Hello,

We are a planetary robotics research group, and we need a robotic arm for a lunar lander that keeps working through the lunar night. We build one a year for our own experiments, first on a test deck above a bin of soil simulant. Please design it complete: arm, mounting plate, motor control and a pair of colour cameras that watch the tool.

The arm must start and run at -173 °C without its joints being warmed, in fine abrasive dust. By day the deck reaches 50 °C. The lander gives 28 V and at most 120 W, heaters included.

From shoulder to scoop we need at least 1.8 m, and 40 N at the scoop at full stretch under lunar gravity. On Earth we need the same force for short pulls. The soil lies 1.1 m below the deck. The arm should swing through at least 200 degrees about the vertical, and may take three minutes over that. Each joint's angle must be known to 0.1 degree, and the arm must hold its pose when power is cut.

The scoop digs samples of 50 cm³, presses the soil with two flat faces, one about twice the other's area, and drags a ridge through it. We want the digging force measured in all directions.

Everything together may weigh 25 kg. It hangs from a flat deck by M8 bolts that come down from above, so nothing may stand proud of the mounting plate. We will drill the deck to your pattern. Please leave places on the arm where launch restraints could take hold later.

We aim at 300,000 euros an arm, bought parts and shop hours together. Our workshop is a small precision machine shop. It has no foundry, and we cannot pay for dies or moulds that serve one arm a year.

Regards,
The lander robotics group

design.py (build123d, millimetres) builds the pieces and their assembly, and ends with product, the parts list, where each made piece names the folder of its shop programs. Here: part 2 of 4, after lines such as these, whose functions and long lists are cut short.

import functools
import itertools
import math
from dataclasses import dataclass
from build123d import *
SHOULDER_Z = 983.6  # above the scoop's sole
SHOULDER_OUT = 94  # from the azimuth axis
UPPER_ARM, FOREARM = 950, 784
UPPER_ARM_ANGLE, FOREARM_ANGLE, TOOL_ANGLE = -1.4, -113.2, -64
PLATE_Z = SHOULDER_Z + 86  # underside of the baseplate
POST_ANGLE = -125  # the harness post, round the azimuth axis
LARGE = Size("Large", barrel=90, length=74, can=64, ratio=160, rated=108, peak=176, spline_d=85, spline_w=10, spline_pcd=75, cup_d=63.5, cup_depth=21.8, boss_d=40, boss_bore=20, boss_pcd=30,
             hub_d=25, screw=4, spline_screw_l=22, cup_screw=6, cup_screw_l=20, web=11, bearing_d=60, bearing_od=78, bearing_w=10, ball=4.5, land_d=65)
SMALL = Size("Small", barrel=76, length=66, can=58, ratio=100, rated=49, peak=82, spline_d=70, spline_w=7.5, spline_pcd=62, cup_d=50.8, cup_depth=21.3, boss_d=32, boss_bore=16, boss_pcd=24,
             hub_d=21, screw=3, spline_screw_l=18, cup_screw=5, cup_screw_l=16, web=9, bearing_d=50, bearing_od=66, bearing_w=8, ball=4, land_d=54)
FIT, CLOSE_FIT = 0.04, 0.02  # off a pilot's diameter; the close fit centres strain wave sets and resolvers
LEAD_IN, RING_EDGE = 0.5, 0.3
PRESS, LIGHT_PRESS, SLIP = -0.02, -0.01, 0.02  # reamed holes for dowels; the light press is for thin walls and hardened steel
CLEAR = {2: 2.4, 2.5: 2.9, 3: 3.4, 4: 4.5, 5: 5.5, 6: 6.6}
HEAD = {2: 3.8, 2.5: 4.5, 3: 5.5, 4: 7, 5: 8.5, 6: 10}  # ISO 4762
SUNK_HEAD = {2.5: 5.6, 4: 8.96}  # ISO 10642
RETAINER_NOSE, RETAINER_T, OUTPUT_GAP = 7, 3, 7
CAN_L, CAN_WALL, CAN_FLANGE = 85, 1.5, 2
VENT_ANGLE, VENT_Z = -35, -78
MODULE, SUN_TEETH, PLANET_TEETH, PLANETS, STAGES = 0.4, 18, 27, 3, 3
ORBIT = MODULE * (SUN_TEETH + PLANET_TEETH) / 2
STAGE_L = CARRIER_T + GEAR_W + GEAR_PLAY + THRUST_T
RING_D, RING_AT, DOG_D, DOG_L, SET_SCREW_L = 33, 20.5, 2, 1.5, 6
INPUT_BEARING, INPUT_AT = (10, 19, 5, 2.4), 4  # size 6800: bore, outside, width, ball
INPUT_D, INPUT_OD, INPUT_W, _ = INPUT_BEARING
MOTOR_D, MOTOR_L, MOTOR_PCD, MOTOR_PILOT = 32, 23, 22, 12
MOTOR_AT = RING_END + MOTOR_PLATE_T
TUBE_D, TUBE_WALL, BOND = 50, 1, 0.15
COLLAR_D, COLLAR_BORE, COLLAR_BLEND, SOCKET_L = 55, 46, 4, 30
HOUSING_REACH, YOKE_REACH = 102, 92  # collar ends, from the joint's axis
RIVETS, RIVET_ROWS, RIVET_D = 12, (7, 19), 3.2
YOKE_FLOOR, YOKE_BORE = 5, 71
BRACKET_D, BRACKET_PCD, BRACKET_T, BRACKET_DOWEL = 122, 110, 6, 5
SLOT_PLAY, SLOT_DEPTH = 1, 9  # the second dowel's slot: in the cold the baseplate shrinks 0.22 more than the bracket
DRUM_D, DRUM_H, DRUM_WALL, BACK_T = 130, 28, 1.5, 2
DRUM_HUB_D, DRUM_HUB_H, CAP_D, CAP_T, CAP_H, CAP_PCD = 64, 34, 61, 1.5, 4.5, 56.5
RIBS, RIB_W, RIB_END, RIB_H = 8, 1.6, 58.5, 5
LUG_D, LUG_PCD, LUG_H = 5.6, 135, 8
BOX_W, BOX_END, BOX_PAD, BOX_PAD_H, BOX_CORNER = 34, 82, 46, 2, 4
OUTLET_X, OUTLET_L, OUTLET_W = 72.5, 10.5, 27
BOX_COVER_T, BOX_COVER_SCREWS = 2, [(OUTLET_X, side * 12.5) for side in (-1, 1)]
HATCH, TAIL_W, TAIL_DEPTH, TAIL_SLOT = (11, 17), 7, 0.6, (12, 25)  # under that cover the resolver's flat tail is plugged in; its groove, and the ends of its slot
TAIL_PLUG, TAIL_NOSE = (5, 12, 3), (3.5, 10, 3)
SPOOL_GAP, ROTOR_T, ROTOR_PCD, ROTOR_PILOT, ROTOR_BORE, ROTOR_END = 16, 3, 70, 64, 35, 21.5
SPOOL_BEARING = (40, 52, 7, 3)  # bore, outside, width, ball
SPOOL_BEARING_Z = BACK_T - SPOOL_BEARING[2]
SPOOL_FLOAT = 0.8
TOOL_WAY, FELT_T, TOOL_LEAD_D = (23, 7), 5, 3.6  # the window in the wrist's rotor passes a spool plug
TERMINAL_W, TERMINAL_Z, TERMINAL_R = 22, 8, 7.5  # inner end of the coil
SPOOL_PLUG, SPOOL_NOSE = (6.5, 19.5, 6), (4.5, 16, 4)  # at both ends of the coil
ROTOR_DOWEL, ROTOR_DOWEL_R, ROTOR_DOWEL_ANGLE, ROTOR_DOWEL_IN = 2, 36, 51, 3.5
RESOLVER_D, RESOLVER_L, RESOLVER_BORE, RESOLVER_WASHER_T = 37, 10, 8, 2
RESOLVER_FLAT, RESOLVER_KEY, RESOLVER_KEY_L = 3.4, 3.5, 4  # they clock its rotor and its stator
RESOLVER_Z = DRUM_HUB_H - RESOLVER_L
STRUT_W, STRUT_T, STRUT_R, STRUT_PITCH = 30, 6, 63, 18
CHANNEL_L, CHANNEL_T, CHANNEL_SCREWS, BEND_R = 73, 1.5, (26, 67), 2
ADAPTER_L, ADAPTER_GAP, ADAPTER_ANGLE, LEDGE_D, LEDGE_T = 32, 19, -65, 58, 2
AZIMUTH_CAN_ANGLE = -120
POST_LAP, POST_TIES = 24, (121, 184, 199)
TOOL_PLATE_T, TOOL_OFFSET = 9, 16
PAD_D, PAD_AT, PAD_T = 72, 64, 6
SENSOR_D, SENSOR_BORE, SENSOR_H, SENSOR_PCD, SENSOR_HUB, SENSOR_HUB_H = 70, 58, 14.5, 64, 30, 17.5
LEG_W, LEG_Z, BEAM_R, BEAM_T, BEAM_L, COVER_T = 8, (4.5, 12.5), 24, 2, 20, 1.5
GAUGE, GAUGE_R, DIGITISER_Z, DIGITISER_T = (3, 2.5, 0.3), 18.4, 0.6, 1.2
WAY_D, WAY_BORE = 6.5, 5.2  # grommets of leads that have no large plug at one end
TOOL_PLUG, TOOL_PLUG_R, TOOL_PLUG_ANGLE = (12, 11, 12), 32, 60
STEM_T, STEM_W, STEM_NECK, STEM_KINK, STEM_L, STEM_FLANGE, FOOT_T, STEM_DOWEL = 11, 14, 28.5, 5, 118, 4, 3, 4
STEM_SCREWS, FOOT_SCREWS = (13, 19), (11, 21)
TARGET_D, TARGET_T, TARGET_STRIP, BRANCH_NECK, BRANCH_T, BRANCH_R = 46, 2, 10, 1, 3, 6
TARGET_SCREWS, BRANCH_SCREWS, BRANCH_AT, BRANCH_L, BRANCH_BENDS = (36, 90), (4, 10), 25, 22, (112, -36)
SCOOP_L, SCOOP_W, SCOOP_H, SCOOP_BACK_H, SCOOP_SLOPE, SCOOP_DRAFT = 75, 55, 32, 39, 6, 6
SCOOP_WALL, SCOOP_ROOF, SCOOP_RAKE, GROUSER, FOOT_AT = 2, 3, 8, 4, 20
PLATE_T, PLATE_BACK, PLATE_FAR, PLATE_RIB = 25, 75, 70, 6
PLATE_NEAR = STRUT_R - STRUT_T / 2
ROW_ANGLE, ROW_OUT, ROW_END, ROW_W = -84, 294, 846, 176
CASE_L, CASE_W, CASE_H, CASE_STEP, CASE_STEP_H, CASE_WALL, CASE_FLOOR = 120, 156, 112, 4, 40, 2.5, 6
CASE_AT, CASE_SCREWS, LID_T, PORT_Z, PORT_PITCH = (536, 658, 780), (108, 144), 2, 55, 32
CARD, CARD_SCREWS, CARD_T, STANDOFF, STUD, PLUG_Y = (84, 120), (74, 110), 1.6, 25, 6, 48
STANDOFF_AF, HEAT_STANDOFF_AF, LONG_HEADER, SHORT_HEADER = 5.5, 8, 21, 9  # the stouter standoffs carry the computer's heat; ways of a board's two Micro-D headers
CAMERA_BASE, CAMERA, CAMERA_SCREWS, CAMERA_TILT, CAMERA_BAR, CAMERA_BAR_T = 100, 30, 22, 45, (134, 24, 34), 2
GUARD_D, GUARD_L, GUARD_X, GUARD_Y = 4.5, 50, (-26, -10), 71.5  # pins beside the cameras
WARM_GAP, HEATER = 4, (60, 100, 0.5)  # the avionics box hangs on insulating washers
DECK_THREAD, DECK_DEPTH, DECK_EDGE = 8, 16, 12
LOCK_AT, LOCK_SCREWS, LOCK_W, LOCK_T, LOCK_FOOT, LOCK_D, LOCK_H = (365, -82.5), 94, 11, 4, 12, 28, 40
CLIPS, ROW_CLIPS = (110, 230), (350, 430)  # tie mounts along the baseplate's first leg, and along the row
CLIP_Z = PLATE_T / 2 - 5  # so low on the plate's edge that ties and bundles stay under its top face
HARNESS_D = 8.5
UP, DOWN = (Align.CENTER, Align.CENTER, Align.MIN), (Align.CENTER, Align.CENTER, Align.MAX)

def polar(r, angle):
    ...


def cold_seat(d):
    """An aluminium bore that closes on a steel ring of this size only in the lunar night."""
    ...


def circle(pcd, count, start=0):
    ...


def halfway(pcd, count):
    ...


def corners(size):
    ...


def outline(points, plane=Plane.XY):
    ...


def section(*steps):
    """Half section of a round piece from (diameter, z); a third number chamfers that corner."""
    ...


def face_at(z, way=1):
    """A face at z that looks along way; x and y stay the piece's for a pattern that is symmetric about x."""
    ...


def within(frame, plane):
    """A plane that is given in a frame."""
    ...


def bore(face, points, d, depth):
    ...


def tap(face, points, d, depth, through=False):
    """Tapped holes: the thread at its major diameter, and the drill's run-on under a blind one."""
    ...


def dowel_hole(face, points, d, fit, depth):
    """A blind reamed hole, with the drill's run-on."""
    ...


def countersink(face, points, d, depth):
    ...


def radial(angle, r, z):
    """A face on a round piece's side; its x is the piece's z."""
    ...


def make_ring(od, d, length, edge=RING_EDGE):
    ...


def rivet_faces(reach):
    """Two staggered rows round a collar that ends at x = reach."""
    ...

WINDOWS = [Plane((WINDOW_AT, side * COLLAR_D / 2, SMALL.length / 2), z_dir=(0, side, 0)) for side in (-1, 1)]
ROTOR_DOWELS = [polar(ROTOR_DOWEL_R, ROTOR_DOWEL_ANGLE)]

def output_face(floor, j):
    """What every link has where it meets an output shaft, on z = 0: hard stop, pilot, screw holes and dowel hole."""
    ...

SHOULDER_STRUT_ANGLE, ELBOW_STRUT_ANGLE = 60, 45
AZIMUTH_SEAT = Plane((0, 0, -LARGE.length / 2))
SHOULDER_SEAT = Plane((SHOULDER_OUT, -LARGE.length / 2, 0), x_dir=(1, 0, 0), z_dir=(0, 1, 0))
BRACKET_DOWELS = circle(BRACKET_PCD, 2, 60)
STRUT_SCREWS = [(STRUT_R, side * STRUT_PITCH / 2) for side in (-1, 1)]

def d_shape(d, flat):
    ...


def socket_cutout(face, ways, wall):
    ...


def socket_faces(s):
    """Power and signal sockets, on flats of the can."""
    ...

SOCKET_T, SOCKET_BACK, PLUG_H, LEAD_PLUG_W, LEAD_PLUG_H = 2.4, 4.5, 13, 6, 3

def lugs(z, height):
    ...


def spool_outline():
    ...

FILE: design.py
def spool_ribs(z, hub, way):
    for k in range(RIBS):
        plane = within(Rot(0, 0, 360 * (k + 0.5) / RIBS), Plane.XZ)
        extrude(outline([(hub / 2 - 1, z), (RIB_END, z), (hub / 2, z + way * RIB_H), (hub / 2 - 1, z + way * RIB_H)], plane), RIB_W / 2, both=True)


def make_drum():
    """The resolver's stator goes in from outside, with its tail in the open slot. The tail is bonded in the roof's groove, clear of the coil, and its plug lies in the hatch."""
    inside, seat, stator = DRUM_H - DRUM_WALL, RESOLVER_Z, cold_seat(RESOLVER_D)
    with BuildPart() as drum:
        extrude(Pos(0, 0, BACK_T) * spool_outline(), DRUM_H + BOX_PAD_H - BACK_T)
        with BuildSketch(face_at(DRUM_H)):
            Circle(BOX_END + 5)
            pad = [(BOX_PAD, BOX_W / 2 - 3), (BOX_PAD + 7, BOX_W / 2), (BOX_END + 9, BOX_W / 2)]
            add(outline(pad + [(x, -y) for x, y in pad[::-1]]), mode=Mode.SUBTRACT)
        extrude(amount=BOX_PAD_H, mode=Mode.SUBTRACT)
        lugs(BACK_T, LUG_H - BACK_T)
        with Locations((0, 0, DRUM_H)):
            Cylinder(DRUM_HUB_D / 2, DRUM_HUB_H - DRUM_H, align=UP)
        spool_ribs(DRUM_H, DRUM_HUB_D, 1)
        with BuildSketch(face_at(BACK_T)):
            Circle(DRUM_D / 2 - DRUM_WALL)
            RectangleRounded(BOX_END - DRUM_WALL, BOX_W - 2 * DRUM_WALL, 4.5, align=(Align.MIN, Align.CENTER))
        extrude(amount=inside - BACK_T, mode=Mode.SUBTRACT)
        with Locations((0, 0, seat - 1)):
            Cylinder(RESOLVER_D / 2 + 2.5, inside - seat + 1, align=UP)
        revolve(section((0, seat - 1), (RESOLVER_D - 4, seat - 1), (RESOLVER_D - 4, seat), (stator, seat), (stator, DRUM_HUB_H - 0.3), (stator + 0.6, DRUM_HUB_H), (0, DRUM_HUB_H)), Axis.Z, mode=Mode.SUBTRACT)
        for start, stop, top in ((*TAIL_SLOT, DRUM_HUB_H), (TAIL_SLOT[0], OUTLET_X, inside + TAIL_DEPTH)):
            with BuildSketch(face_at(top)):
                with Locations((start, 0)):
                    RectangleRounded(stop - start, TAIL_W, 3.1, align=(Align.MIN, Align.CENTER))
            extrude(amount=seat - 1 - top, mode=Mode.SUBTRACT)
        with BuildSketch(face_at(inside)):
            with Locations((OUTLET_X, 0)):
                RectangleRounded(*HATCH, 3.1)
        extrude(amount=DRUM_WALL + BOX_PAD_H, mode=Mode.SUBTRACT)
        tap(face_at(DRUM_H + BOX_PAD_H), BOX_COVER_SCREWS, 2, DRUM_WALL + BOX_PAD_H, through=True)
        bore(face_at(DRUM_HUB_H), [(-RESOLVER_D / 2, 0)], RESOLVER_KEY, RESOLVER_KEY_L)
        bore(face_at(LUG_H), halfway(LUG_PCD, RIBS), 2.2, LUG_H)
        tap(face_at(DRUM_HUB_H), halfway(CAP_PCD, RIBS), 2, 4.4)
    return drum.part


def make_box_cover():
    """On the exit box's end: it shuts the hatch, and keeps the resolver's plug in."""
    with BuildPart() as cover:
        with BuildSketch() as plate:
            with Locations((BOX_END, 0)):
                Rectangle(BOX_END - DRUM_D / 2, BOX_W, align=(Align.MAX, Align.CENTER))
            chamfer(plate.vertices().group_by(Axis.X)[-1], BOX_CORNER)
        extrude(amount=BOX_COVER_T)
        bore(face_at(BOX_COVER_T), BOX_COVER_SCREWS, CLEAR[2], BOX_COVER_T)
    return cover.part


def make_back_plate():
    hub, low = SPOOL_BEARING[1] + 6, SPOOL_BEARING_Z - SPOOL_FLOAT - 1
    with BuildPart() as plate:
        extrude(spool_outline(), BACK_T)
        lugs(-2, BACK_T + 2)
        with BuildSketch(face_at(BACK_T)):  # rim that centres the drum
            Circle(DRUM_D / 2 - DRUM_WALL - FIT / 2)
            Circle(DRUM_D / 2 - DRUM_WALL - 2, mode=Mode.SUBTRACT)
            Rectangle(BOX_END, BOX_W, align=(Align.MIN, Align.CENTER), mode=Mode.SUBTRACT)
        extrude(amount=1)
        Cylinder(hub / 2, -low, align=DOWN)
        spool_ribs(0, hub, -1)
        bore(face_at(BACK_T), [(0, 0)], cold_seat(SPOOL_BEARING[1]), SPOOL_BEARING[2] + SPOOL_FLOAT)  # the bearing floats: it only steadies the drum
        bore(face_at(BACK_T), [(0, 0)], SPOOL_BEARING[1] - 3, BACK_T - low)
        with BuildSketch():
            with Locations((OUTLET_X, 0)):
                RectangleRounded(OUTLET_L, OUTLET_W, 2.1)
        extrude(amount=BACK_T, mode=Mode.SUBTRACT)
        bore(face_at(BACK_T), STRUT_SCREWS, CLEAR[3], BACK_T)
        tap(face_at(BACK_T), halfway(LUG_PCD, RIBS), 2, BACK_T + 2, through=True)
    return plate.part


def make_cap():
    with BuildPart() as cap:
        revolve(section((0, 0), (CAP_D, 0), (CAP_D, CAP_T), (CAP_PCD - 5, CAP_T), (CAP_PCD - 5, CAP_H, LEAD_IN), (0, CAP_H)), Axis.Z)
        bore(face_at(0, -1), [(0, 0)], RESOLVER_D - 4, CAP_H - 1)
        bore(face_at(CAP_T), halfway(CAP_PCD, RIBS), 2.2, CAP_T)
    return cap.part


STUB_END = DRUM_HUB_H - 0.3
ROTOR_WAY_Z = ROTOR_T - SPOOL_GAP + TOOL_WAY[1] / 2 + 0.2
ROTOR_WAY = Plane((ROTOR_BORE / 2 - 1.5, 0, ROTOR_WAY_Z), x_dir=(0, 1, 0), z_dir=(1, 0, 0))


def make_spool_rotor(window=False):
    """Turns with the joint's output. The coil's inner terminal keys into the slot at -x. The wrist's has a window for the force sensor's lead and its plug."""
    foot, seat, pilot, stub = -SPOOL_GAP, SPOOL_BEARING[0], ROTOR_PILOT - 0.1, RESOLVER_BORE - CLOSE_FIT
    with BuildPart() as rotor:
        revolve(section((0, ROTOR_END - 2), (ROTOR_BORE, ROTOR_END - 2), (ROTOR_BORE, foot + 0.5, LEAD_IN), (pilot - 5, foot + 0.5), (pilot - 5, foot - 2), (pilot, foot - 2, LEAD_IN), (pilot, foot),
                        (SMALL.barrel, foot, 0.3), (SMALL.barrel, foot + ROTOR_T, 0.3), (seat + 3, foot + ROTOR_T), (seat + 3, SPOOL_BEARING_Z), (seat, SPOOL_BEARING_Z), (seat, ROTOR_END, LEAD_IN),
                        (stub + 3, ROTOR_END), (stub + 3, RESOLVER_Z), (stub, RESOLVER_Z), (stub, STUB_END, LEAD_IN), (0, STUB_END)), Axis.Z)
        with Locations((RESOLVER_FLAT - CLOSE_FIT / 2, 0, RESOLVER_Z)):
            Box(2, RESOLVER_BORE, RESOLVER_L, align=(Align.MIN, Align.CENTER, Align.MIN), mode=Mode.SUBTRACT)
        tap(face_at(STUB_END), [(0, 0)], 2.5, 7)
        with BuildSketch(face_at(TERMINAL_Z - 1)):
            with Locations((-TERMINAL_R + 0.3, 0)):
                RectangleRounded(20, TERMINAL_W + 0.2, 3.1, align=(Align.MAX, Align.CENTER))
        extrude(amount=ROTOR_END, mode=Mode.SUBTRACT)
        if window:
            with BuildSketch(ROTOR_WAY):
                SlotOverall(*TOOL_WAY)
            extrude(amount=FELT_T + 1, both=True, mode=Mode.SUBTRACT)
        bore(face_at(foot + ROTOR_T), halfway(ROTOR_PCD, 4), CLEAR[3], ROTOR_T)
        bore(face_at(foot + ROTOR_T), ROTOR_DOWELS, ROTOR_DOWEL + SLIP, ROTOR_T)
    return rotor.part


def make_felt_bush():
    """Aramid felt, slit to go over the lead: it shuts the wrist rotor's window against dust"""
    with BuildPart() as bush:
        with BuildSketch():
            SlotOverall(*TOOL_WAY)
            Circle(TOOL_LEAD_D / 2, mode=Mode.SUBTRACT)
            Rectangle(0.5, TOOL_WAY[1], align=(Align.CENTER, Align.MAX), mode=Mode.SUBTRACT)
        extrude(amount=FELT_T)
    return bush.part


def make_resolver_stator():
    """It goes on with the drum, and is bonded in it while shims centre it on its rotor: that leaves 0.08 of the 0.3 air gap to the fits, and 0.03 in the cold."""
    with BuildPart() as stator:
        add(make_ring(RESOLVER_D, 22.6, RESOLVER_L))
        with Locations((-RESOLVER_D / 2, 0, RESOLVER_L - 0.3)):
            Cylinder(RESOLVER_KEY / 2 - 0.05, RESOLVER_KEY_L - 0.6, align=DOWN)
    return stator.part


def make_resolver_rotor():
    with BuildPart() as rotor:
        add(make_ring(22, RESOLVER_BORE - 2, RESOLVER_L))
        extrude(d_shape(RESOLVER_BORE, RESOLVER_FLAT), RESOLVER_L, mode=Mode.SUBTRACT)
    return rotor.part


def make_resolver_washer():
    """Keeps the resolver's rotor on its stub."""
    with BuildPart() as washer:
        revolve(section((0, 0), (14, 0, 0.2), (14, RESOLVER_WASHER_T, 0.2), (0, RESOLVER_WASHER_T)), Axis.Z)
        countersink(face_at(RESOLVER_WASHER_T), [(0, 0)], 2.5, RESOLVER_WASHER_T)
    return washer.part


COIL_SLEEVE, COIL_TURNS, COIL_OUT, COIL_T, COIL_Z = 46, 5, 58, 0.8, (3.5, 24)
OUTER_PORT, INNER_PORT = Pos(OUTLET_X - 1, 0, 0), Pos(-TERMINAL_R - 3.5, 0, TERMINAL_Z)

TAIL_PORT = Pos(OUTLET_X + 2, 0, DRUM_H - DRUM_WALL) * Rot(180, 0, 0)


def plug_nose(port=Location(), nose=SPOOL_NOSE):
    """Its two cut corners key it."""
    with BuildSketch(Plane(port)) as sketch:
        Rectangle(*nose[:2])
        chamfer(sketch.vertices().group_by(Axis.X)[0], 1.5)
    return extrude(sketch.sketch, nose[2], dir=Plane(port).z_dir, mode=Mode.PRIVATE)


def make_spool_plug(body=SPOOL_PLUG, nose=SPOOL_NOSE):
    """Every bundle ends in one, and a resolver's tail in a smaller one. The inner plug comes up through the rotor's slot on the slack in the yoke, and is mated before the coil goes on"""
    with BuildPart() as plug:
        with BuildSketch():
            RectangleRounded(*body[:2], 1.5)
        extrude(amount=-body[2])
        add(plug_nose(nose=nose))
    return plug.part


def make_flex_coil():
    """Flat polyimide cable, wound like a clock spring, with its outer terminal"""
    inner = COIL_SLEEVE / 2 + 0.1
    step = (COIL_OUT - inner) / (2 * COIL_TURNS)
    ends = [(inner + k * step) * (-1) ** k for k in range(2 * COIL_TURNS + 1)]
    with BuildPart() as coil:
        with BuildSketch(face_at(COIL_Z[0])):
            with BuildLine():
                for out in (0, COIL_T):
                    for a, b in zip(ends, ends[1:]):
                        a, b = a + math.copysign(out, a), b + math.copysign(out, b)
                        ThreePointArc((a, 0), ((a + b) / 2, (a - b) / 2), (b, 0))
                for x in (ends[0], ends[-1]):
                    Line((x, 0), (x + COIL_T, 0))
            make_face()
            with Locations((COIL_OUT, 0)):
                Rectangle(OUTLET_X - COIL_OUT, COIL_T, align=(Align.MIN, Align.MIN))
        extrude(amount=COIL_Z[1] - COIL_Z[0], dir=(0, 0, 1))
        for z, length, width, height in ((0, OUTLET_L - 0.4, OUTLET_W - 0.4, BACK_T), (BACK_T, OUTLET_L + 1, OUTLET_W + 2, DRUM_H - DRUM_WALL - BACK_T)):
            with BuildSketch(face_at(z)):
                with Locations((OUTLET_X, 0)):
                    RectangleRounded(length, width, 2.1)
            extrude(amount=height)
        add([plug_nose(OUTER_PORT), plug_nose(TAIL_PORT, TAIL_NOSE)], mode=Mode.SUBTRACT)
    return coil.part


def make_coil_sleeve():
    """The coil's inner end, keyed to the rotor by its terminal and staked on it with epoxy. It ends level with the rotor, 1.5 under the drum's boss"""
    seat, top = SPOOL_BEARING[0], ROTOR_END
    with BuildPart() as sleeve:
        revolve(section((seat + 0.1, BACK_T), (seat + 3, BACK_T), (seat + 3, COIL_Z[0]), (COIL_SLEEVE, COIL_Z[0]), (COIL_SLEEVE, top), (seat + 0.1, top)), Axis.Z)
        with BuildSketch(face_at(TERMINAL_Z)):
            with Locations((-TERMINAL_R, 0)):
                RectangleRounded(20, TERMINAL_W, 3.1, align=(Align.MAX, Align.CENTER))
            Circle(COIL_SLEEVE / 2 - 1, mode=Mode.INTERSECT)
        extrude(amount=ROTOR_END - TERMINAL_Z)  # it fills the rotor's slot, against dust
        add(plug_nose(INNER_PORT), mode=Mode.SUBTRACT)
    return sleeve.part


LONG_STRUT, SHORT_STRUT = (OUTPUT_GAP - RETAINER_T + fitting + SPOOL_GAP for fitting in (SMALL.length, TOOL_PLATE_T))


def make_strut(length):
    """Ties a spool to its joint's housing; the bundle lies on its outer face."""
    with BuildPart() as strut:
        with Locations((STRUT_R, 0, 0)):
            Box(STRUT_T, STRUT_W, length, align=UP)
        tap(face_at(0, -1), STRUT_SCREWS, 3, 7)
        tap(face_at(length), STRUT_SCREWS, 3, 7)
    return strut.part


AZIMUTH_SPOOL_Z = SHOULDER_Z - LARGE.length / 2 - CAN_L - ADAPTER_GAP - SPOOL_GAP
POST_L = PLATE_Z + POST_LAP - AZIMUTH_SPOOL_Z
POST_SCREWS = [Plane((STRUT_R + STRUT_T / 2, y, POST_L - POST_LAP / 2), x_dir=(0, 0, 1), z_dir=(1, 0, 0)) for _, y in STRUT_SCREWS]


def channel_faces(out):
    return [Plane((STRUT_R, side * (STRUT_W / 2 + out), z), x_dir=(1, 0, 0), z_dir=(0, side, 0)) for side in (-1, 1) for z in CHANNEL_SCREWS]


def make_post():
    """From the azimuth spool, at z = 0, up to the baseplate's side."""
    with BuildPart() as post:
        with Locations((STRUT_R, 0, 0)):
            Box(STRUT_T, STRUT_W, POST_L, align=UP)
        tap(face_at(0, -1), STRUT_SCREWS, 3, 7)
        for face in POST_SCREWS:
            countersink(face, [(0, 0)], 4, STRUT_T)
        for face in channel_faces(0):
            tap(face, [(0, 0)], 2.5, 5.5)
    return post.part


CHANNEL_FROM = STRUT_R - 4


def make_channel():
    """Covers the harness where it enters the azimuth spool."""
    with BuildPart() as channel:
        with BuildSketch(face_at(0.5)) as sketch:
            for wall, mode in ((CHANNEL_T, Mode.ADD), (0, Mode.SUBTRACT)):
                with Locations((BOX_END - CHANNEL_T + wall, 0)):
                    RectangleRounded(40, STRUT_W + 2 * wall, BEND_R + wall, align=(Align.MAX, Align.CENTER), mode=mode)
        extrude(amount=CHANNEL_L - 0.5)
        split(bisect_by=Plane.YZ.offset(CHANNEL_FROM))
        for face in channel_faces(CHANNEL_T):
            bore(face, [(0, 0)], CLEAR[2.5], CHANNEL_T)
    return channel.part


CLAMP_EAR, CLAMP_SLIT = 12, 2
CLAMP_SCREW = Plane((-SMALL.barrel / 2 - 8, CLAMP_EAR / 2, ADAPTER_L - 6), x_dir=(1, 0, 0), z_dir=(0, 1, 0))
CLAMP_DOG = radial(AZIMUTH_CAN_ANGLE + VENT_ANGLE - ADAPTER_ANGLE, SMALL.barrel / 2, ADAPTER_GAP + CAN_L + VENT_Z)


def make_can_clamp():
    """A slit collar on the azimuth's can, which carries the spool's rotor on z = 0. The can stops on its ledge, and a dog clocks it. The bundles rise through its window."""
    with BuildPart() as clamp:
        Cylinder(SMALL.barrel / 2, ADAPTER_L, align=UP)
        with BuildSketch(face_at(ADAPTER_L)) as ears:
            Circle(SMALL.barrel / 2)
            Rectangle(SMALL.barrel / 2 + 13, CLAMP_EAR, align=(Align.MAX, Align.CENTER))
            fillet(ears.vertices().filter_by(lambda v: -SMALL.barrel / 2 < v.X < 0), 4.2)
        extrude(amount=-12)
        bore(face_at(ADAPTER_L), [(0, 0)], LEDGE_D, ADAPTER_L)
        bore(face_at(ADAPTER_L), [(0, 0)], LARGE.can, ADAPTER_L - ADAPTER_GAP)
        bore(face_at(0, -1), [(0, 0)], ROTOR_PILOT, ADAPTER_GAP - LEDGE_T)
        Box(SMALL.barrel, CLAMP_SLIT, ADAPTER_L, align=(Align.MAX, Align.CENTER, Align.MIN), mode=Mode.SUBTRACT)
        Box(SMALL.barrel, 30, ADAPTER_GAP + 3, align=(Align.MIN, Align.CENTER, Align.MIN), mode=Mode.SUBTRACT)
        bore(CLAMP_SCREW, [(0, 0)], CLEAR[3], CLAMP_EAR / 2)
        tap(CLAMP_SCREW.offset(-CLAMP_EAR / 2), [(0, 0)], 3, CLAMP_EAR / 2, through=True)
        tap(face_at(0, -1), halfway(ROTOR_PCD, 4), 3, 6)
        dowel_hole(face_at(0, -1), ROTOR_DOWELS, ROTOR_DOWEL, PRESS, ROTOR_DOWEL_IN + 0.5)
        tap(CLAMP_DOG, [(0, 0)], 3, 7, through=True)
    return clamp.part


def make_tie():
    """Round the post and the harness."""
    depth = STRUT_T + HARNESS_D + 0.5
    with BuildPart() as tie:
        with BuildSketch():
            with Locations((PLATE_NEAR + depth / 2, 0)):
                RectangleRounded(depth + 2, STRUT_W + 2, 1)
                with Locations((0, STRUT_W / 2 + 2)):
                    Rectangle(5, 3.6)
                Rectangle(depth, STRUT_W, mode=Mode.SUBTRACT)
        extrude(amount=2.5)
    return tie.part


# ======== Tool

PAD = Plane((PAD_AT, 0, -TOOL_OFFSET), x_dir=(0, 1, 0), z_dir=(1, 0, 0))
SENSOR_SCREWS = halfway(SENSOR_PCD, 6)


def make_tool_bracket():
    """Its plate lies on the wrist's output; its pad reaches back under the housing."""
    with BuildPart() as bracket:
        with BuildSketch() as plate:
            Circle(SMALL.barrel / 2)
            flank_at = polar(SMALL.barrel / 2, 75)
            half = [flank_at, (PAD_AT - PAD_T, 17), (PAD_AT - PAD_T, 25.5), (PAD_AT - 1, 25.5)]
            add(outline(half + [(x, -y) for x, y in half[::-1]]))
            fillet(plate.vertices().filter_by(lambda v: abs(abs(v.Y) - 17) < 0.01), 5.2)
        extrude(amount=TOOL_PLATE_T)
        with Locations(PAD):
            Cylinder(PAD_D / 2, PAD_T, align=DOWN)
        bore(face_at(TOOL_PLATE_T), [(0, 0)], ROTOR_PILOT, TOOL_PLATE_T - YOKE_FLOOR)
        output_face(YOKE_FLOOR, WRIST)
        tap(face_at(TOOL_PLATE_T), halfway(ROTOR_PCD, 4), 3, TOOL_PLATE_T, through=True)
        dowel_hole(face_at(TOOL_PLATE_T), ROTOR_DOWELS, ROTOR_DOWEL, PRESS, ROTOR_DOWEL_IN + 0.5)
        tap(PAD, SENSOR_SCREWS, 3, PAD_T, through=True)
    return bracket.part


LEGS = (60, 180, 300)
SENSOR_INLET = radial(0, SENSOR_D / 2, 6.5)
GAUGES = [Rot(0, 0, angle) * Pos(GAUGE_R, 0, sum(LEG_Z) / 2) * Rot(turn, 0, 0) * Pos(0, 0, LEG_W / 2) for angle in LEGS for turn in (0, 90, 180, 270)]
TOOL_PORT = Rot(0, 0, TOOL_PLUG_ANGLE) * Pos(TOOL_PLUG_R, 0, SENSOR_H + COVER_T)

def make_force_sensor():
    """Two rings, joined by three T-shaped legs of square section. Opposite faces of a leg make a half bridge, so the six give all six axes.
    40 N across the scoop strain the gauges by 130 millionths, and 40 N along the stem by 9. It needs no stop: a snag at the wrist's peak torque,
    312 N at the scoop, stresses the legs with 160 MPa, and their sharpest corners with 260."""
    with BuildPart() as sensor:
        Cylinder(SENSOR_D / 2, SENSOR_H, align=UP)
        bore(face_at(SENSOR_H), [(0, 0)], SENSOR_BORE, SENSOR_H - LEG_Z[1])
        bore(face_at(0, -1), [(0, 0)], SENSOR_BORE, LEG_Z[0])
        with BuildSketch() as windows:
            RegularPolygon(BEAM_R, 3, major_radius=False)
            Circle(SENSOR_BORE / 2 - 0.5, mode=Mode.INTERSECT)
            Circle(SENSOR_HUB / 2, mode=Mode.SUBTRACT)
            for angle in LEGS:
                Rectangle(SENSOR_D, LEG_W, rotation=angle, align=(Align.MIN, Align.CENTER), mode=Mode.SUBTRACT)
            fillet(windows.vertices().filter_by(lambda v: abs(v.Y) > 0.1), 2.4)
            with PolarLocations(BEAM_R + BEAM_T + 1.6, 3, LEGS[0]):
                SlotOverall(BEAM_L, 3.2, rotation=90)
        extrude(amount=SENSOR_H, mode=Mode.SUBTRACT)
        with Locations((0, 0, LEG_Z[1])):
            Cylinder(SENSOR_HUB / 2, SENSOR_HUB_H - LEG_Z[1], align=UP)
        bore(face_at(SENSOR_H), SENSOR_SCREWS, CLEAR[3], SENSOR_H)
        tap(face_at(SENSOR_HUB_H), corners(STEM_SCREWS), 3, 8)
        bore(face_at(SENSOR_HUB_H), [(0, 0)], STEM_DOWEL + PRESS, SENSOR_HUB_H)
        bore(SENSOR_INLET, [(0, 0)], WAY_D, 7)
    return sensor.part


def make_digitiser():
    """Bonded in the sensor's recess, so that no bridge signal leaves the sensor"""
    with BuildPart() as board:
        Cylinder(SENSOR_BORE / 2 - 0.05, DIGITISER_T, align=UP)
        Box(18, 18, DIGITISER_T + 1.2, align=UP)
    return board.part


def make_tool_plug():
    """Either half of the sensor's wrapped connector; they meet on y = 0."""
    with BuildPart() as half:
        with BuildSketch(Plane.XZ):
            RectangleRounded(TOOL_PLUG[0], TOOL_PLUG[2], 2.5, align=(Align.CENTER, Align.MIN))
        extrude(amount=TOOL_PLUG[1])
    return half.part


def make_sensor_cover():
    with BuildPart() as cover:
        with BuildSketch():
            Circle(SENSOR_D / 2 + 0.5)
            Circle(SENSOR_HUB / 2 + 0.6, mode=Mode.SUBTRACT)
        extrude(amount=COVER_T)
        bore(face_at(COVER_T), SENSOR_SCREWS, CLEAR[3], COVER_T)
    return cover.part


def make_block(length, width, height):
    with BuildPart() as block:
        Box(length, width, height, align=UP)
    return block.part


# In the stem's frame +x is the side of the scoop's back. SHANK starts at the kink; FOOT lies on the scoop's roof.
SHANK = Pos(0, 0, STEM_NECK) * Rot(0, -STEM_KINK, 0)
FOOT = SHANK * Pos(0, 0, STEM_L) * Rot(0, STEM_KINK - (90 + TOOL_ANGLE) - SCOOP_SLOPE, 0)


def target_face(along):
    """On the stem's side toward the cameras; its x runs down the stem."""
    return within(SHANK, Plane((-STEM_W / 2, 0, along), x_dir=(0, 0, 1), z_dir=(-1, 0, 0)))


def make_stem():
    def corner(frame, x, z):
        p = (frame * Pos(x, 0, z)).position
        return p.X, p.Z

    lean = math.radians(90 + TOOL_ANGLE + SCOOP_SLOPE - STEM_KINK)
    heel = [(side * STEM_W / 2 - FOOT_T / 2 * math.sin(lean)) / math.cos(lean) for side in (-1, 1)]
    with BuildPart() as stem:
        extrude(outline([(-5.5, 1), (5.5, 1), corner(SHANK, STEM_W / 2 - 1, 0), corner(SHANK, STEM_W / 2 - 1, 90), corner(FOOT, heel[1] - 1, -FOOT_T / 2), corner(FOOT, heel[0] + 3.5, -FOOT_T / 2),
                         corner(SHANK, -STEM_W / 2, 97), corner(SHANK, -STEM_W / 2, 1)], Plane.XZ), STEM_T / 2, both=True)
        Box(STEM_SCREWS[0] + 9, STEM_SCREWS[1] + 8, STEM_FLANGE, align=UP)
        with Locations(FOOT):
            Box(FOOT_SCREWS[0] + 9, FOOT_SCREWS[1] + 6, FOOT_T, align=DOWN)
        roots = stem.edges().filter_by(Axis.Y).filter_by(lambda e: abs(e.length - STEM_T) < 0.01).sort_by(Axis.Z)
        fillet(roots[:2] + roots[-2:], 1.7)
        bore(face_at(0, -1), corners(STEM_SCREWS), CLEAR[3], STEM_FLANGE)
        bore(face_at(0, -1), [(0, 0)], STEM_DOWEL + SLIP, 6)
        bore(Plane(FOOT), corners(FOOT_SCREWS), CLEAR[2.5], FOOT_T)
        for along in TARGET_SCREWS + BRANCH_SCREWS:
            tap(target_face(along), [(0, 0)], 2.5, 5.5)
    return stem.part


def make_stem_target():
    span = TARGET_SCREWS[1] - TARGET_SCREWS[0]
    with BuildPart() as target:
        with BuildSketch():
            Circle(TARGET_D / 2)
            SlotCenterToCenter(span, TARGET_STRIP)
        extrude(amount=TARGET_T)
        bore(face_at(TARGET_T), circle(span, 2), CLEAR[2.5], TARGET_T)
    return target.part


def bend(frame, angle, width, thickness, radius=BEND_R):
    """Bends a strip that ends at frame's origin, heading +x, toward +z (or away, for a negative angle). Returns where it goes on."""
    pivot = Pos(0, 0, thickness + radius if angle > 0 else -radius)
    end = outline([(-width / 2, 0), (width / 2, 0), (width / 2, thickness), (-width / 2, thickness)], within(frame, Plane.YZ))
    revolve(end, Axis((0, 0, 0), (0, -math.copysign(1, angle), 0)).located(frame * pivot), abs(angle))
    return frame * pivot * Rot(0, -angle, 0) * pivot.inverse()


def make_branch_target():
    """x runs down the stem from the kink; the branch stands off it and ends in the second target."""
    start, tab_end = BRANCH_SCREWS[0] - 4, BRANCH_AT - BRANCH_R - BRANCH_T
    along = (Align.MIN, Align.CENTER, Align.MIN)
    with BuildPart() as target:
        with Locations((start, 0, 0)):
            Box(tab_end - start, TARGET_STRIP, BRANCH_T, align=along)
        bore(face_at(BRANCH_T), [(x, 0) for x in BRANCH_SCREWS], CLEAR[2.5], BRANCH_T)
        branch = bend(Pos(tab_end, 0, 0), BRANCH_BENDS[0], TARGET_STRIP, BRANCH_T, BRANCH_R)
        with Locations(branch):
            Box(BRANCH_L, TARGET_STRIP, BRANCH_T, align=along)
        with BuildSketch(Plane(bend(branch * Pos(BRANCH_L, 0, 0), BRANCH_BENDS[1], TARGET_STRIP, BRANCH_T, BRANCH_R))):
            Rectangle(10, TARGET_STRIP, align=along[:2])
            with Locations((BRANCH_NECK + TARGET_D / 2, 0)):
                Circle(TARGET_D / 2)
        extrude(amount=BRANCH_T)
    return target.part


# In the scoop's frame the sole lies on z = 0 and the blade on x = 0. ROOF lies on the roof's front edge and slopes with it.
ROOF = Pos(SCOOP_RAKE, 0, SCOOP_H) * Rot(0, SCOOP_SLOPE, 0)
SCOOP_FOOT = Plane(ROOF * Pos(FOOT_AT - SCOOP_RAKE, 0, 0))
SCOOP_DEPTH = 66  # along the roof, to the back plate


def hood_section(at, inset, top, radius):
    half = lambda depth: SCOOP_W / 2 - inset - (SCOOP_H + 2 - depth) * math.tan(math.radians(SCOOP_DRAFT))
    with BuildSketch(within(ROOF, Plane.YZ.offset(at))) as sketch:
        add(outline([(-half(50), -50), (half(50), -50), (half(top), -top), (-half(top), -top)]))
        fillet(sketch.vertices().group_by(Axis.Y)[-1], radius)
    return sketch.sketch


def scoop_room(depth, top_radius, floor_radius):
    with BuildPart() as room:
        extrude(hood_section(-20, SCOOP_WALL, SCOOP_ROOF, top_radius), depth + 20)
        split(bisect_by=Plane.XY.offset(SCOOP_WALL))
        fillet(room.faces().sort_by(Axis.Z)[0].edges().sort_by(SortBy.LENGTH).filter_by(lambda e: abs(e.center().Y) > 5), floor_radius)
    return room.part


def make_scoop():
    """Blade, sole (pressing face 1), back plate (pressing face 2, half the area) and grouser."""
    # milled from the mouth, it has round corners inside
    with BuildPart() as scoop:
        extrude(hood_section(-20, 0, 0, 6), SCOOP_DEPTH + 20)
        extrude(hood_section(SCOOP_DEPTH, -0.5, -20, 1), 30)
        side = [(0, 0), (SCOOP_L + GROUSER, 0), (SCOOP_L + GROUSER, 1), (SCOOP_L, 3), (SCOOP_L + 1.5, SCOOP_BACK_H), (SCOOP_RAKE * SCOOP_BACK_H / SCOOP_H, SCOOP_BACK_H)]
        with BuildSketch(Plane.XZ.offset(-SCOOP_W)) as profile:
            add(outline(side))
            fillet(profile.vertices().sort_by_distance((*side[3], 0))[0], 4.2)
        extrude(amount=2 * SCOOP_W, mode=Mode.INTERSECT)
        add(scoop_room(18, 4.1, 3.1), mode=Mode.SUBTRACT)
        add(scoop_room(SCOOP_DEPTH - 1, 8.1, 8.1), mode=Mode.SUBTRACT)
        extrude(outline([(-1, 0.1), (6.6, SCOOP_WALL + 0.02), (6.6, 6), (-1, 6)], Plane.XZ), SCOOP_W / 2 - 6, both=True, mode=Mode.SUBTRACT)  # the blade's bevel
        tap(SCOOP_FOOT, corners(FOOT_SCREWS), 2.5, SCOOP_ROOF, through=True)
    return scoop.part


# ======== Baseplate and boxes

LEG = Rot(0, 0, POST_ANGLE + 90)  # the plate's first leg, along its x
ROW = Rot(0, 0, ROW_ANGLE) * Pos(0, ROW_OUT, 0)


def flat(frame, x, y):
    p = (frame * Pos(x, y)).position
    return Vector(p.X, p.Y)


def knee(leg_y, row_y):
    """Where a line along the first leg meets one along the row."""
    a, b, along, across = flat(LEG, 0, leg_y), flat(ROW, 0, row_y), Vector(*polar(1, POST_ANGLE + 90)), Vector(*polar(1, ROW_ANGLE + 90))
    return a + along * ((b - a).dot(across) / along.dot(across))


CLIP_FACES = [within(LEG, Plane((x, -PLATE_NEAR, CLIP_Z), x_dir=(1, 0, 0), z_dir=(0, -1, 0))) for x in CLIPS] + \
             [within(ROW, Plane((x, -ROW_W / 2, CLIP_Z), x_dir=(1, 0, 0), z_dir=(0, -1, 0))) for x in ROW_CLIPS]
POST_TAPS = [within(Rot(0, 0, POST_ANGLE), Plane((PLATE_NEAR, y, POST_LAP / 2), z_dir=(1, 0, 0))) for _, y in STRUT_SCREWS]
CASE_BOLTS = [flat(ROW, at + x, y) for at in CASE_AT for x, y in corners(CASE_SCREWS)]
BRACKET_BOLTS = [flat(Rot(0, 0, POST_ANGLE), x, y) for x, y in halfway(BRACKET_PCD, 6)]
# The lander's M8 bolts come down through its deck into these threads, so nothing stands under the plate
DECK_BOLTS = [flat(LEG, x, y) for x in (DECK_EDGE - PLATE_BACK, 55) for y in (DECK_EDGE - PLATE_NEAR, PLATE_FAR - DECK_EDGE)] + \
             [knee(DECK_EDGE - PLATE_NEAR, DECK_EDGE - ROW_W / 2), knee(PLATE_FAR - DECK_EDGE, ROW_W / 2 - DECK_EDGE)] + [flat(ROW, at, side * (ROW_W / 2 - DECK_EDGE)) for at in CASE_AT for side in (-1, 1)]
ROUND_DOWEL, SLOT_DOWEL = (flat(Rot(0, 0, POST_ANGLE), x, y) for x, y in BRACKET_DOWELS)
LOCK = ROW * Pos(*LOCK_AT) * Rot(180, 0, 0)


def truss_bays():
    """Triangles between the ribs' centre lines."""
    near, far, side = PLATE_RIB / 2 - PLATE_NEAR, PLATE_FAR - PLATE_RIB / 2, CASE_SCREWS[1] / 2 + 8
    rails = [(flat(LEG, x, near), flat(LEG, x, far)) for x in (70, 185)] + [(knee(near + 18, 22 - ROW_W / 2), knee(far - 18, ROW_W / 2 - 22))]
    rails += [(flat(ROW, x, -side), flat(ROW, x, side)) for x in (360, CASE_AT[0] - CASE_L / 2 - 8)]
    bays = [bay for k, ((a, b), (c, d)) in enumerate(zip(rails, rails[1:])) for bay in (((a, c, d), (a, d, b)) if k % 2 else ((a, c, b), (b, c, d)))]
    for at in CASE_AT:
        a, b, c, d = (flat(ROW, at + x, y) for x, y in corners((CASE_SCREWS[0], CASE_SCREWS[1] - 10)))
        bays += [(a, c, b), (b, c, d)]
    return bays


def make_baseplate():
    with BuildPart() as plate:
        with BuildSketch() as sketch:
            add(outline([flat(LEG, -PLATE_BACK, -PLATE_NEAR), knee(-PLATE_NEAR, -ROW_W / 2), flat(ROW, ROW_END, -ROW_W / 2), flat(ROW, ROW_END, ROW_W / 2),
                         knee(PLATE_FAR, ROW_W / 2), flat(LEG, -PLATE_BACK, PLATE_FAR)]))
            fillet(sketch.vertices(), 10)
            for bay in truss_bays():
                room = outline(bay).face().outer_wire().offset_2d(-PLATE_RIB / 2, Kind.INTERSECTION)
                add(Face(room).fillet_2d(8.5, room.vertices()), mode=Mode.SUBTRACT)
            Circle(YOKE_BORE / 2 + 4, mode=Mode.SUBTRACT)
        extrude(amount=PLATE_T, dir=(0, 0, 1))
        for bolts, d in ((BRACKET_BOLTS, 6), (CASE_BOLTS, 4)):
            bore(face_at(PLATE_T), [(p.X, p.Y) for p in bolts], CLEAR[d], PLATE_T)
            bore(face_at(PLATE_T), [(p.X, p.Y) for p in bolts], HEAD[d] + 1, PLATE_T - BOLT_GRIP)
        tap(face_at(PLATE_T), [(p.X, p.Y) for p in DECK_BOLTS], DECK_THREAD, DECK_DEPTH)
        bore(face_at(PLATE_T), [(ROUND_DOWEL.X, ROUND_DOWEL.Y)], BRACKET_DOWEL + SLIP, PLATE_T)
        with BuildSketch():
            SlotCenterPoint(SLOT_DOWEL, SLOT_DOWEL * (1 + SLOT_PLAY / BRACKET_PCD), BRACKET_DOWEL + SLIP)
        extrude(amount=SLOT_DEPTH, mode=Mode.SUBTRACT)
        tap(Plane(LOCK), circle(LOCK_SCREWS, 2), 4, 10)
        for face in POST_TAPS:
            tap(face, [(0, 0)], 4, 9)
        for face in CLIP_FACES:
            tap(face, [(0, 0)], 3, 6)
    return plate.part


def make_launch_lock():
    """Hangs under the baseplate, z downward. Its thread takes the foot of the lander's restraint for the wrist's fin, which this model doesn't carry"""
    with BuildPart() as lock:
        with BuildSketch(face_at(LOCK_FOOT)) as plate:
            RectangleRounded(LOCK_SCREWS + LOCK_W, LOCK_W, 2)
            Circle(LOCK_D / 2)
            fillet(plate.vertices().filter_by(lambda v: abs(v.X) < LOCK_D / 2 and abs(v.Y) > 1), 5.2)
        extrude(amount=LOCK_T)
        with BuildSketch():
            with Locations(*circle(LOCK_SCREWS, 2)):
                RectangleRounded(LOCK_W, LOCK_W, 2)
        extrude(amount=LOCK_FOOT)
        with Locations((0, 0, LOCK_FOOT)):
            Cylinder(LOCK_D / 2, LOCK_H - LOCK_FOOT, align=UP)
        bore(face_at(LOCK_FOOT + LOCK_T), circle(LOCK_SCREWS, 2), CLEAR[4], LOCK_FOOT + LOCK_T)
        tap(face_at(LOCK_H), [(0, 0)], 8, 16)
    return lock.part


BOLT_GRIP = 14  # of the baseplate, under a counterbore
ARM_PORT = Plane((0, -CASE_W / 2, -PORT_Z), x_dir=(1, 0, 0), z_dir=(0, -1, 0))
BUS_PORTS = [Plane((x * PORT_PITCH, CASE_W / 2, -PORT_Z), x_dir=(0, 0, 1), z_dir=(0, 1, 0)) for x in (-1, 0, 1)]


def make_case():
    """Hangs from z = 0, open below."""
    with BuildPart() as case:
        Box(CASE_L, CASE_W, CASE_H, align=DOWN)
        Box(CASE_L, CASE_W + 2 * CASE_STEP, CASE_STEP_H, align=DOWN)
        with BuildSketch(face_at(-CASE_FLOOR, -1)) as room:
            Rectangle(CASE_L - 2 * CASE_WALL, CASE_W - 2 * CASE_WALL)
            chamfer(room.vertices(), 13)
            fillet(room.vertices(), 10.5)
        extrude(amount=CASE_H, mode=Mode.SUBTRACT)
        with BuildSketch(face_at(-CASE_WALL, -1)):  # the floor is thick only under the standoffs
            RectangleRounded(CARD_SCREWS[0] - 10, CASE_W - 2 * CASE_WALL - 4, 10.5)
        extrude(amount=CASE_FLOOR, mode=Mode.SUBTRACT)
        tap(face_at(0), corners(CASE_SCREWS), 4, 8.5)
        tap(face_at(-CASE_H, -1), corners(CASE_SCREWS), 3, 7)
        tap(face_at(0), corners(CARD_SCREWS), 3, CASE_FLOOR, through=True)
        socket_cutout(ARM_PORT, 37, CASE_WALL)
        for face in BUS_PORTS:
            socket_cutout(face, 15, CASE_WALL)
    return case.part


BAR_AT = -34  # the camera bar's bend, from the lid's middle
BAR_SCREWS = [(BAR_AT - CAMERA_BAR[1] / 2, side * 20) for side in (-1, 1)]
CAMERA_WAYS = [(14, side * 20) for side in (-1, 1)]
GUARDS = [(x, side * GUARD_Y) for x in GUARD_X for side in (-1, 1)]


def make_lid(cameras=False):
    with BuildPart() as lid:
        with BuildSketch():
            RectangleRounded(CASE_L, CASE_W, 2)
        extrude(amount=LID_T)
        bore(face_at(LID_T), corners(CASE_SCREWS), CLEAR[3], LID_T)
        if cameras:
            bore(face_at(LID_T), BAR_SCREWS + GUARDS, CLEAR[3], LID_T)
            bore(face_at(LID_T), CAMERA_WAYS, WAY_D, LID_T)
    return lid.part


# In the camera bar's frame the flange lies on z = 0 and ends at the bend, on x = 0.
BAR_SLOPE = Pos(0, 0, CAMERA_BAR_T + BEND_R) * Rot(0, -CAMERA_TILT, 0) * Pos(0, 0, -CAMERA_BAR_T - BEND_R)
CAMERA_SEATS = [BAR_SLOPE * Pos(CAMERA_BAR[2] - CAMERA / 2 - 1, side * CAMERA_BASE / 2, CAMERA_BAR_T) for side in (-1, 1)]


def make_camera_bar():
    length, flange, leg = CAMERA_BAR
    with BuildPart() as bar:
        Box(flange, length, CAMERA_BAR_T, align=(Align.MAX, Align.CENTER, Align.MIN))
        with Locations(bend(Location(), CAMERA_TILT, length, CAMERA_BAR_T)):
            Box(leg, length, CAMERA_BAR_T, align=(Align.MIN, Align.CENTER, Align.MIN))
        bore(face_at(CAMERA_BAR_T), [(x - BAR_AT, y) for x, y in BAR_SCREWS], CLEAR[3], CAMERA_BAR_T)
        for seat in CAMERA_SEATS:
            bore(Plane(seat), circle(CAMERA_SCREWS, 2, 90), CLEAR[2.5], CAMERA_BAR_T)
    return bar.part


def make_camera():
    with BuildPart() as camera:
        with BuildSketch():
            RectangleRounded(CAMERA, CAMERA, 3)
        extrude(amount=14)
        revolve(section((0, 14), (14, 14), (14, 20), (19, 20), (19, 28), (16, 28), (12, 25), (0, 25)), Axis.Z)
        bore(face_at(0, -1), circle(CAMERA_SCREWS, 2, 90), 2.5, 6)
    return camera.part


def make_guard_pin():
    with BuildPart() as pin:
        revolve(section((0, -STUD), (3, -STUD, 0.3), (3, 0), (GUARD_D, 0), (GUARD_D, GUARD_L, 1), (0, GUARD_L)), Axis.Z)
    return pin.part


HEATER_SEAT = Plane((CASE_WALL - CASE_L / 2, 0, -PORT_Z), x_dir=(0, 0, 1), z_dir=(1, 0, 0))


def make_heater():
    """A film with its thermostat and thermal fuse, on the avionics box's wall"""
    with BuildPart() as heater:
        Box(*HEATER, align=UP)
        Box(8, 20, 4, align=UP)
    return heater.part


def make_card():
    with BuildPart() as card:
        with BuildSketch():
            Rectangle(*CARD)
        extrude(amount=CARD_T)
        bore(face_at(CARD_T), corners(CARD_SCREWS), 3.2, CARD_T)
    return card.part


def make_module(length, width, height):
    """A bought board with its shielded circuit"""
    with BuildPart() as module:
        add(make_card())
        with Locations((0, 0, CARD_T)):
            Box(length, width, height, align=UP)
    return module.part


def make_standoff(across):
    with BuildPart() as standoff:
        with BuildSketch():
            RegularPolygon(across / 2, 6, major_radius=False)
        extrude(amount=STANDOFF)
        Cylinder(1.5, STUD, align=DOWN)
        bore(face_at(STANDOFF), [(0, 0)], 3, 6)
    return standoff.part


MOUNT_H = 5


def make_tie_mount():
    """A screwed cradle with its tie round the three bundles."""
    with BuildPart() as mount:
        with BuildSketch(Plane.YZ):
            with Locations((0, MOUNT_H + HARNESS_D / 2 + 0.75)):
                RectangleRounded(3 * HARNESS_D + 5, HARNESS_D + 3.5, 3)
                RectangleRounded(3 * HARNESS_D + 3, HARNESS_D + 1.5, 2, mode=Mode.SUBTRACT)
        extrude(amount=3)
        mount.part = Pos(4.5, 0, 0) * mount.part
        with Locations((2, 0, 0)):
            Box(12, 10, MOUNT_H - 0.5, align=UP)
        bore(face_at(MOUNT_H), [(0, 0)], 6, MOUNT_H - 1.5)
        bore(face_at(MOUNT_H), [(0, 0)], CLEAR[3], MOUNT_H)
    return mount.part


# ======== Standard parts

@functools.cache
def screw(d, length):
    """ISO 4762."""
    with BuildPart() as part:
        revolve(section((0, -length), (d, -length, 0.12 * d), (d, 0), (HEAD[d], 0), (HEAD[d], d, 0.1 * d), (0, d)), Axis.Z)
        with BuildSketch(face_at(d)):
            RegularPolygon(0.4 * d, 6, major_radius=False)
        extrude(amount=-0.55 * d, mode=Mode.SUBTRACT)
    return part.part


@functools.cache
def sunk_screw(d, length):
    """ISO 10642."""
    with BuildPart() as part:
        revolve(section((0, -length), (d, -length, 0.1 * d), (d, (d - SUNK_HEAD[d]) / 2), (SUNK_HEAD[d], 0), (0, 0)), Axis.Z)
        with BuildSketch():
            RegularPolygon(0.3 * d, 6, major_radius=False)
        extrude(amount=-0.45 * d, mode=Mode.SUBTRACT)
    return part.part


def make_set_screw():
    """ISO 4028 M3, with a dog point."""
    with BuildPart() as part:
        revolve(section((0, -SET_SCREW_L), (DOG_D, -SET_SCREW_L, 0.2), (DOG_D, DOG_L - SET_SCREW_L), (3, DOG_L - SET_SCREW_L, 0.2), (3, 0), (0, 0)), Axis.Z)
        with BuildSketch():
            RegularPolygon(0.75, 6, major_radius=False)
        extrude(amount=-1.5, mode=Mode.SUBTRACT)
    return part.part


def make_nut():
    """ISO 4032 M3."""
    with BuildPart() as part:
        with BuildSketch():
            RegularPolygon(2.75, 6, major_radius=False)
            Circle(1.5, mode=Mode.SUBTRACT)
        extrude(amount=2.4)
    return part.part


@functools.cache
def dowel(d, length):
    """ISO 2338, ISO 8734 where it is hardened, or a roller to DIN 5402."""
    with BuildPart() as part:
        revolve(section((0, 0), (d, 0, 0.1 * d), (d, length, 0.1 * d), (0, length)), Axis.Z)
    return part.part


def make_rivet():
    """A blind rivet as set through collar and tube."""
    grip = (COLLAR_D - TUBE_D) / 2 + TUBE_WALL + 0.15
    with BuildPart() as rivet:
        revolve(section((0, 1), (1.8, 1), (1.8, 1.4), (4.2, 1.1), (6.2, 0.4), (6.2, 0), (RIVET_D, 0), (RIVET_D, -grip), (4.6, -grip - 0.6), (4.6, -grip - 1.6), (3.4, -grip - 3.2), (0, -grip - 3.2)), Axis.Z)
    return rivet.part


# ======== Where everything stands

def way(angle):
    """A direction in the arm's plane."""
    x, z = polar(1, angle)
    return Vector(x, 0, z)


X, Y, Z = Vector(1, 0, 0), Vector(0, 1, 0), Vector(0, 0, 1)
TURRET = Pos(0, 0, SHOULDER_Z)
BASEPLATE = Pos(0, 0, PLATE_Z)
UPPER_ARM_START = Vector(SHOULDER_OUT, LARGE.face_z - LARGE.length / 2 + SMALL.length / 2, SHOULDER_Z)
ELBOW_AT = UPPER_ARM_START + way(UPPER_ARM_ANGLE) * UPPER_ARM
FOREARM_START = ELBOW_AT + Y * SMALL.face_z
WRIST_AT = FOREARM_START + way(FOREARM_ANGLE) * FOREARM


class Joint:
    """An actuator with its spool. case is the housing's frame, out the output's; both have z along the axis from the can to the output."""

    def __init__(self, name, number, size, seat, link, strut, sockets, carries, drives, fitting):
        self.name, self.number, self.size, self.carries, self.drives, self.axis = name, number, size, carries, drives, seat.z_dir
        toward = lambda direction: Plane(seat.origin, x_dir=direction, z_dir=seat.z_dir).location
        self.case, self.out, self.strut, self.can = seat.location, toward(link), toward(strut), seat.location * Rot(0, 0, sockets)
        self.face = self.out * Pos(0, 0, size.face_z)
        self.spool, self.rotor = (frame * Pos(0, 0, size.face_z + fitting + SPOOL_GAP) for frame in (self.strut, self.out))

    def gear(self, stage):
        """A stage's carrier face; stage 0 is the last, and the motor plate follows the first."""
        return self.case * Pos(0, 0, -RING_AT - stage * STAGE_L)

    def copies(self, piece, count=1):
        """This joint's copies of a piece that all four joints have; "{}" in the name stands for a piece of its size alone."""
        first = (self.number % 2 if "{}" in piece else self.number) * count
        return [f"{piece.format(self.size.name)}-{first + k + 1}" for k in range(count)]


AZIMUTH = Joint("azimuth", 0, LARGE, within(TURRET, AZIMUTH_SEAT), (*polar(1, POST_ANGLE), 0), X, AZIMUTH_CAN_ANGLE, "turret", "base", 0)
AZIMUTH.spool, AZIMUTH.rotor = (Plane((0, 0, AZIMUTH_SPOOL_Z), x_dir=(*polar(1, angle), 0), z_dir=-Z).location for angle in (POST_ANGLE, ADAPTER_ANGLE))
SHOULDER = Joint("shoulder", 1, LARGE, within(TURRET, SHOULDER_SEAT), way(UPPER_ARM_ANGLE), way(SHOULDER_STRUT_ANGLE), 180, "turret", "upper arm", SMALL.length)
ELBOW = Joint("elbow", 2, SMALL, Plane(ELBOW_AT - Y * SMALL.length / 2, x_dir=-way(UPPER_ARM_ANGLE), z_dir=Y), way(FOREARM_ANGLE), way(UPPER_ARM_ANGLE + ELBOW_STRUT_ANGLE), 0, "upper arm", "forearm", SMALL.length)
WRIST = Joint("wrist", 3, SMALL, Plane(WRIST_AT + Y * SMALL.length / 2, x_dir=-way(FOREARM_ANGLE), z_dir=-Y), way(TOOL_ANGLE), -way(FOREARM_ANGLE), -120, "forearm", "tool", TOOL_PLATE_T)
ELBOW_BEND, WRIST_BEND = UPPER_ARM_ANGLE - FOREARM_ANGLE, TOOL_ANGLE - FOREARM_ANGLE
# From hard stop to hard stop; the controller stays 1 degree inside, and homes on them. The post stands in the rest of the azimuth's circle, and the wrist's spool ends the elbow's fold
RANGES = {"azimuth": [-65, 175],  # below -53 the upper arm is lowered, to pass under the boxes
          "shoulder": [UPPER_ARM_ANGLE - 10, UPPER_ARM_ANGLE + 100], "elbow": [-ELBOW_BEND, 172 - ELBOW_BEND], "wrist": [-120 - WRIST_BEND, 120 - WRIST_BEND]}
JOINTS, BIG, LITTLE, PITCHING = (AZIMUTH, SHOULDER, ELBOW, WRIST), (AZIMUTH, SHOULDER), (ELBOW, WRIST), (SHOULDER, ELBOW, WRIST)

POST = Rot(0, 0, POST_ANGLE) * Pos(0, 0, AZIMUTH_SPOOL_Z)
CAN_CLAMP = Rot(0, 0, ADAPTER_ANGLE) * Pos(0, 0, AZIMUTH_SPOOL_Z + SPOOL_GAP)
COLLARS = [(frame * Pos(0, 0, SMALL.length / 2), reach) for frame, reach in ((SHOULDER.face, YOKE_REACH), (ELBOW.case, HOUSING_REACH), (ELBOW.face, YOKE_REACH), (WRIST.case, HOUSING_REACH))]
RIVET_SEATS = [frame * face.location for frame, reach in COLLARS for face in rivet_faces(reach)]
SENSOR = WRIST.face * PAD.location
STEM = SENSOR * Pos(0, 0, SENSOR_HUB_H)
SCOOP = STEM * FOOT * Rot(180, 0, 0) * Pos(SCOOP_RAKE - FOOT_AT, 0, 0) * ROOF.inverse()
CASES = [BASEPLATE * ROW * Pos(at, 0, -gap) for at, gap in zip(CASE_AT, (WARM_GAP, 0, 0))]  # avionics, then the two controllers
LIDS = [case * Pos(0, 0, -CASE_H - LID_T) for case in CASES]
DECKS = [case * Pos(0, 0, -CASE_FLOOR - STANDOFF - level * (STANDOFF + CARD_T)) * Rot(0, 180, 0) for case in CASES for level in (0, 1)]
CAMERA_BAR_AT = LIDS[0] * Pos(BAR_AT, 0, 0) * Rot(180, 0, 0)
CAN_SOCKETS = [j.can * face.location for j in JOINTS for face in socket_faces(j.size)]
SMALL_SOCKETS = CAN_SOCKETS + [case * face.location for case in CASES for face in BUS_PORTS]
ARM_SOCKETS = [case * ARM_PORT.location for case in CASES]
FED_PORT = {1: 0, 2: 2}  # where each controller takes its jumper; its other two sockets are spare, and capped
FED_SOCKETS = [[CASES[0] * face.location for face in BUS_PORTS], *[[CASES[k] * BUS_PORTS[port].location] for k, port in FED_PORT.items()]]
BOARDS = [DECKS[0] * Rot(0, 0, 180), *DECKS[1:]]  # the converter's long header lies toward the bus sockets
HEADERS = {ways: [board * Pos(0, side * PLUG_Y, CARD_T + SOCKET_BACK) for board in BOARDS] for ways, side in ((LONG_HEADER, -1), (SHORT_HEADER, 1))}


def on(frame, z, points=((0, 0),), way=1):
    """Places on a face of a frame at z; way = -1 turns the piece over."""
    return [frame * Pos(x, y, z) * Rot(180 * (way < 0), 0, 0) for x, y in points]


def copies(piece, *places):
    """Copies of a piece at places, or at lists of places."""
    return [place * piece for group in places for place in (group if isinstance(group, list) else [group])]


def each(joints, piece, places):
    """Copies of a piece in each of these joints."""
    return copies(piece, *(places(j) for j in joints))


def bearing(s):
    return s.bearing_d, s.bearing_od, s.bearing_w, s.ball


def bearing_seats(j):
    return on(j.case, j.size.bearing_z) + on(j.case, j.size.bearing_end, way=-1)


def bush_halves(j):
    return [j.case * face.location * Rot(0, 0, turn) for face in WINDOWS for turn in (0, 180)]


def input_seats(j):
    return [j.case * Pos(0, 0, -INPUT_AT - k * INPUT_W) for k in (1, 2)]


def orbits(j, z):
    return [place for stage in range(STAGES) for place in on(j.gear(stage), z, circle(2 * ORBIT, PLANETS))]


def motor(j):
    return j.case * Pos(0, 0, -MOTOR_AT)


def brake(j):
    return motor(j) * Pos(0, 0, -MOTOR_L)


# ======== Harness: each bundle is drawn as one round cable, without its lacing and wrap

def spot(frame, x, y, z):
    return (frame * Pos(x, y, z)).position


def heading(frame, x, y, z):
    return spot(frame, x, y, z) - frame.position


def round_about(frame, *stops):
    """Points round a frame's z axis, from (radius, angle, z)."""
    return [spot(frame, *polar(r, angle), z) for r, angle, z in stops]


def along(frame, *stops):
    return [spot(frame, *stop) for stop in stops]


def end(frame, point, direction):
    return spot(frame, *point), heading(frame, *direction)


def cable(body, d, *stops, finish="#a8570f plastic"):
    """A bundle on one body. A stop is a point, or a point and its direction."""
    points = [stop[0] if isinstance(stop, tuple) else stop for stop in stops]
    chords = [(b - a).normalized() for a, b in zip(points, points[1:])]
    ways = [stop[1] if isinstance(stop, tuple) else chords[max(k - 1, 0)] + chords[min(k, len(chords) - 1)] for k, stop in enumerate(stops)]
    return {"d": d, "finish": finish, "through": [[body, [round(v, 2) for v in p], [round(v, 3) for v in w.normalized()]] for p, w in zip(points, ways)]}


def plug(j, k, x, y, leaving=False):
    """A side of one of a can's two plugs: x along the can, y round it."""
    sign = 1 if leaving else -1
    return end(j.can * socket_faces(j.size)[k].location, (7 * x, 3.9 * y, 9.5), (sign * x, sign * y, 0))


def inner(j, y):
    return end(j.rotor * INNER_PORT, (0, y, -SPOOL_PLUG[2]), (0, 0, -1))


def outer(j):
    return end(j.spool * OUTER_PORT, (0, 0, -SPOOL_PLUG[2]), (0, 0, 1))


def through_link(j, to, y, z):
    """From a spool's inner terminal through the yoke and down the tube to the next housing's collar."""
    return [inner(j, y), end(j.face, (INNER_PORT.position.X, y, 56), (0, 0, -1)), end(j.face, (14, y, 31), (1, 0, 0)), end(j.face, (YOKE_REACH, y, 31), (1, 0, 0)), end(to.case, (HOUSING_REACH, z[0], z[1]), (-1, 0, 0))]
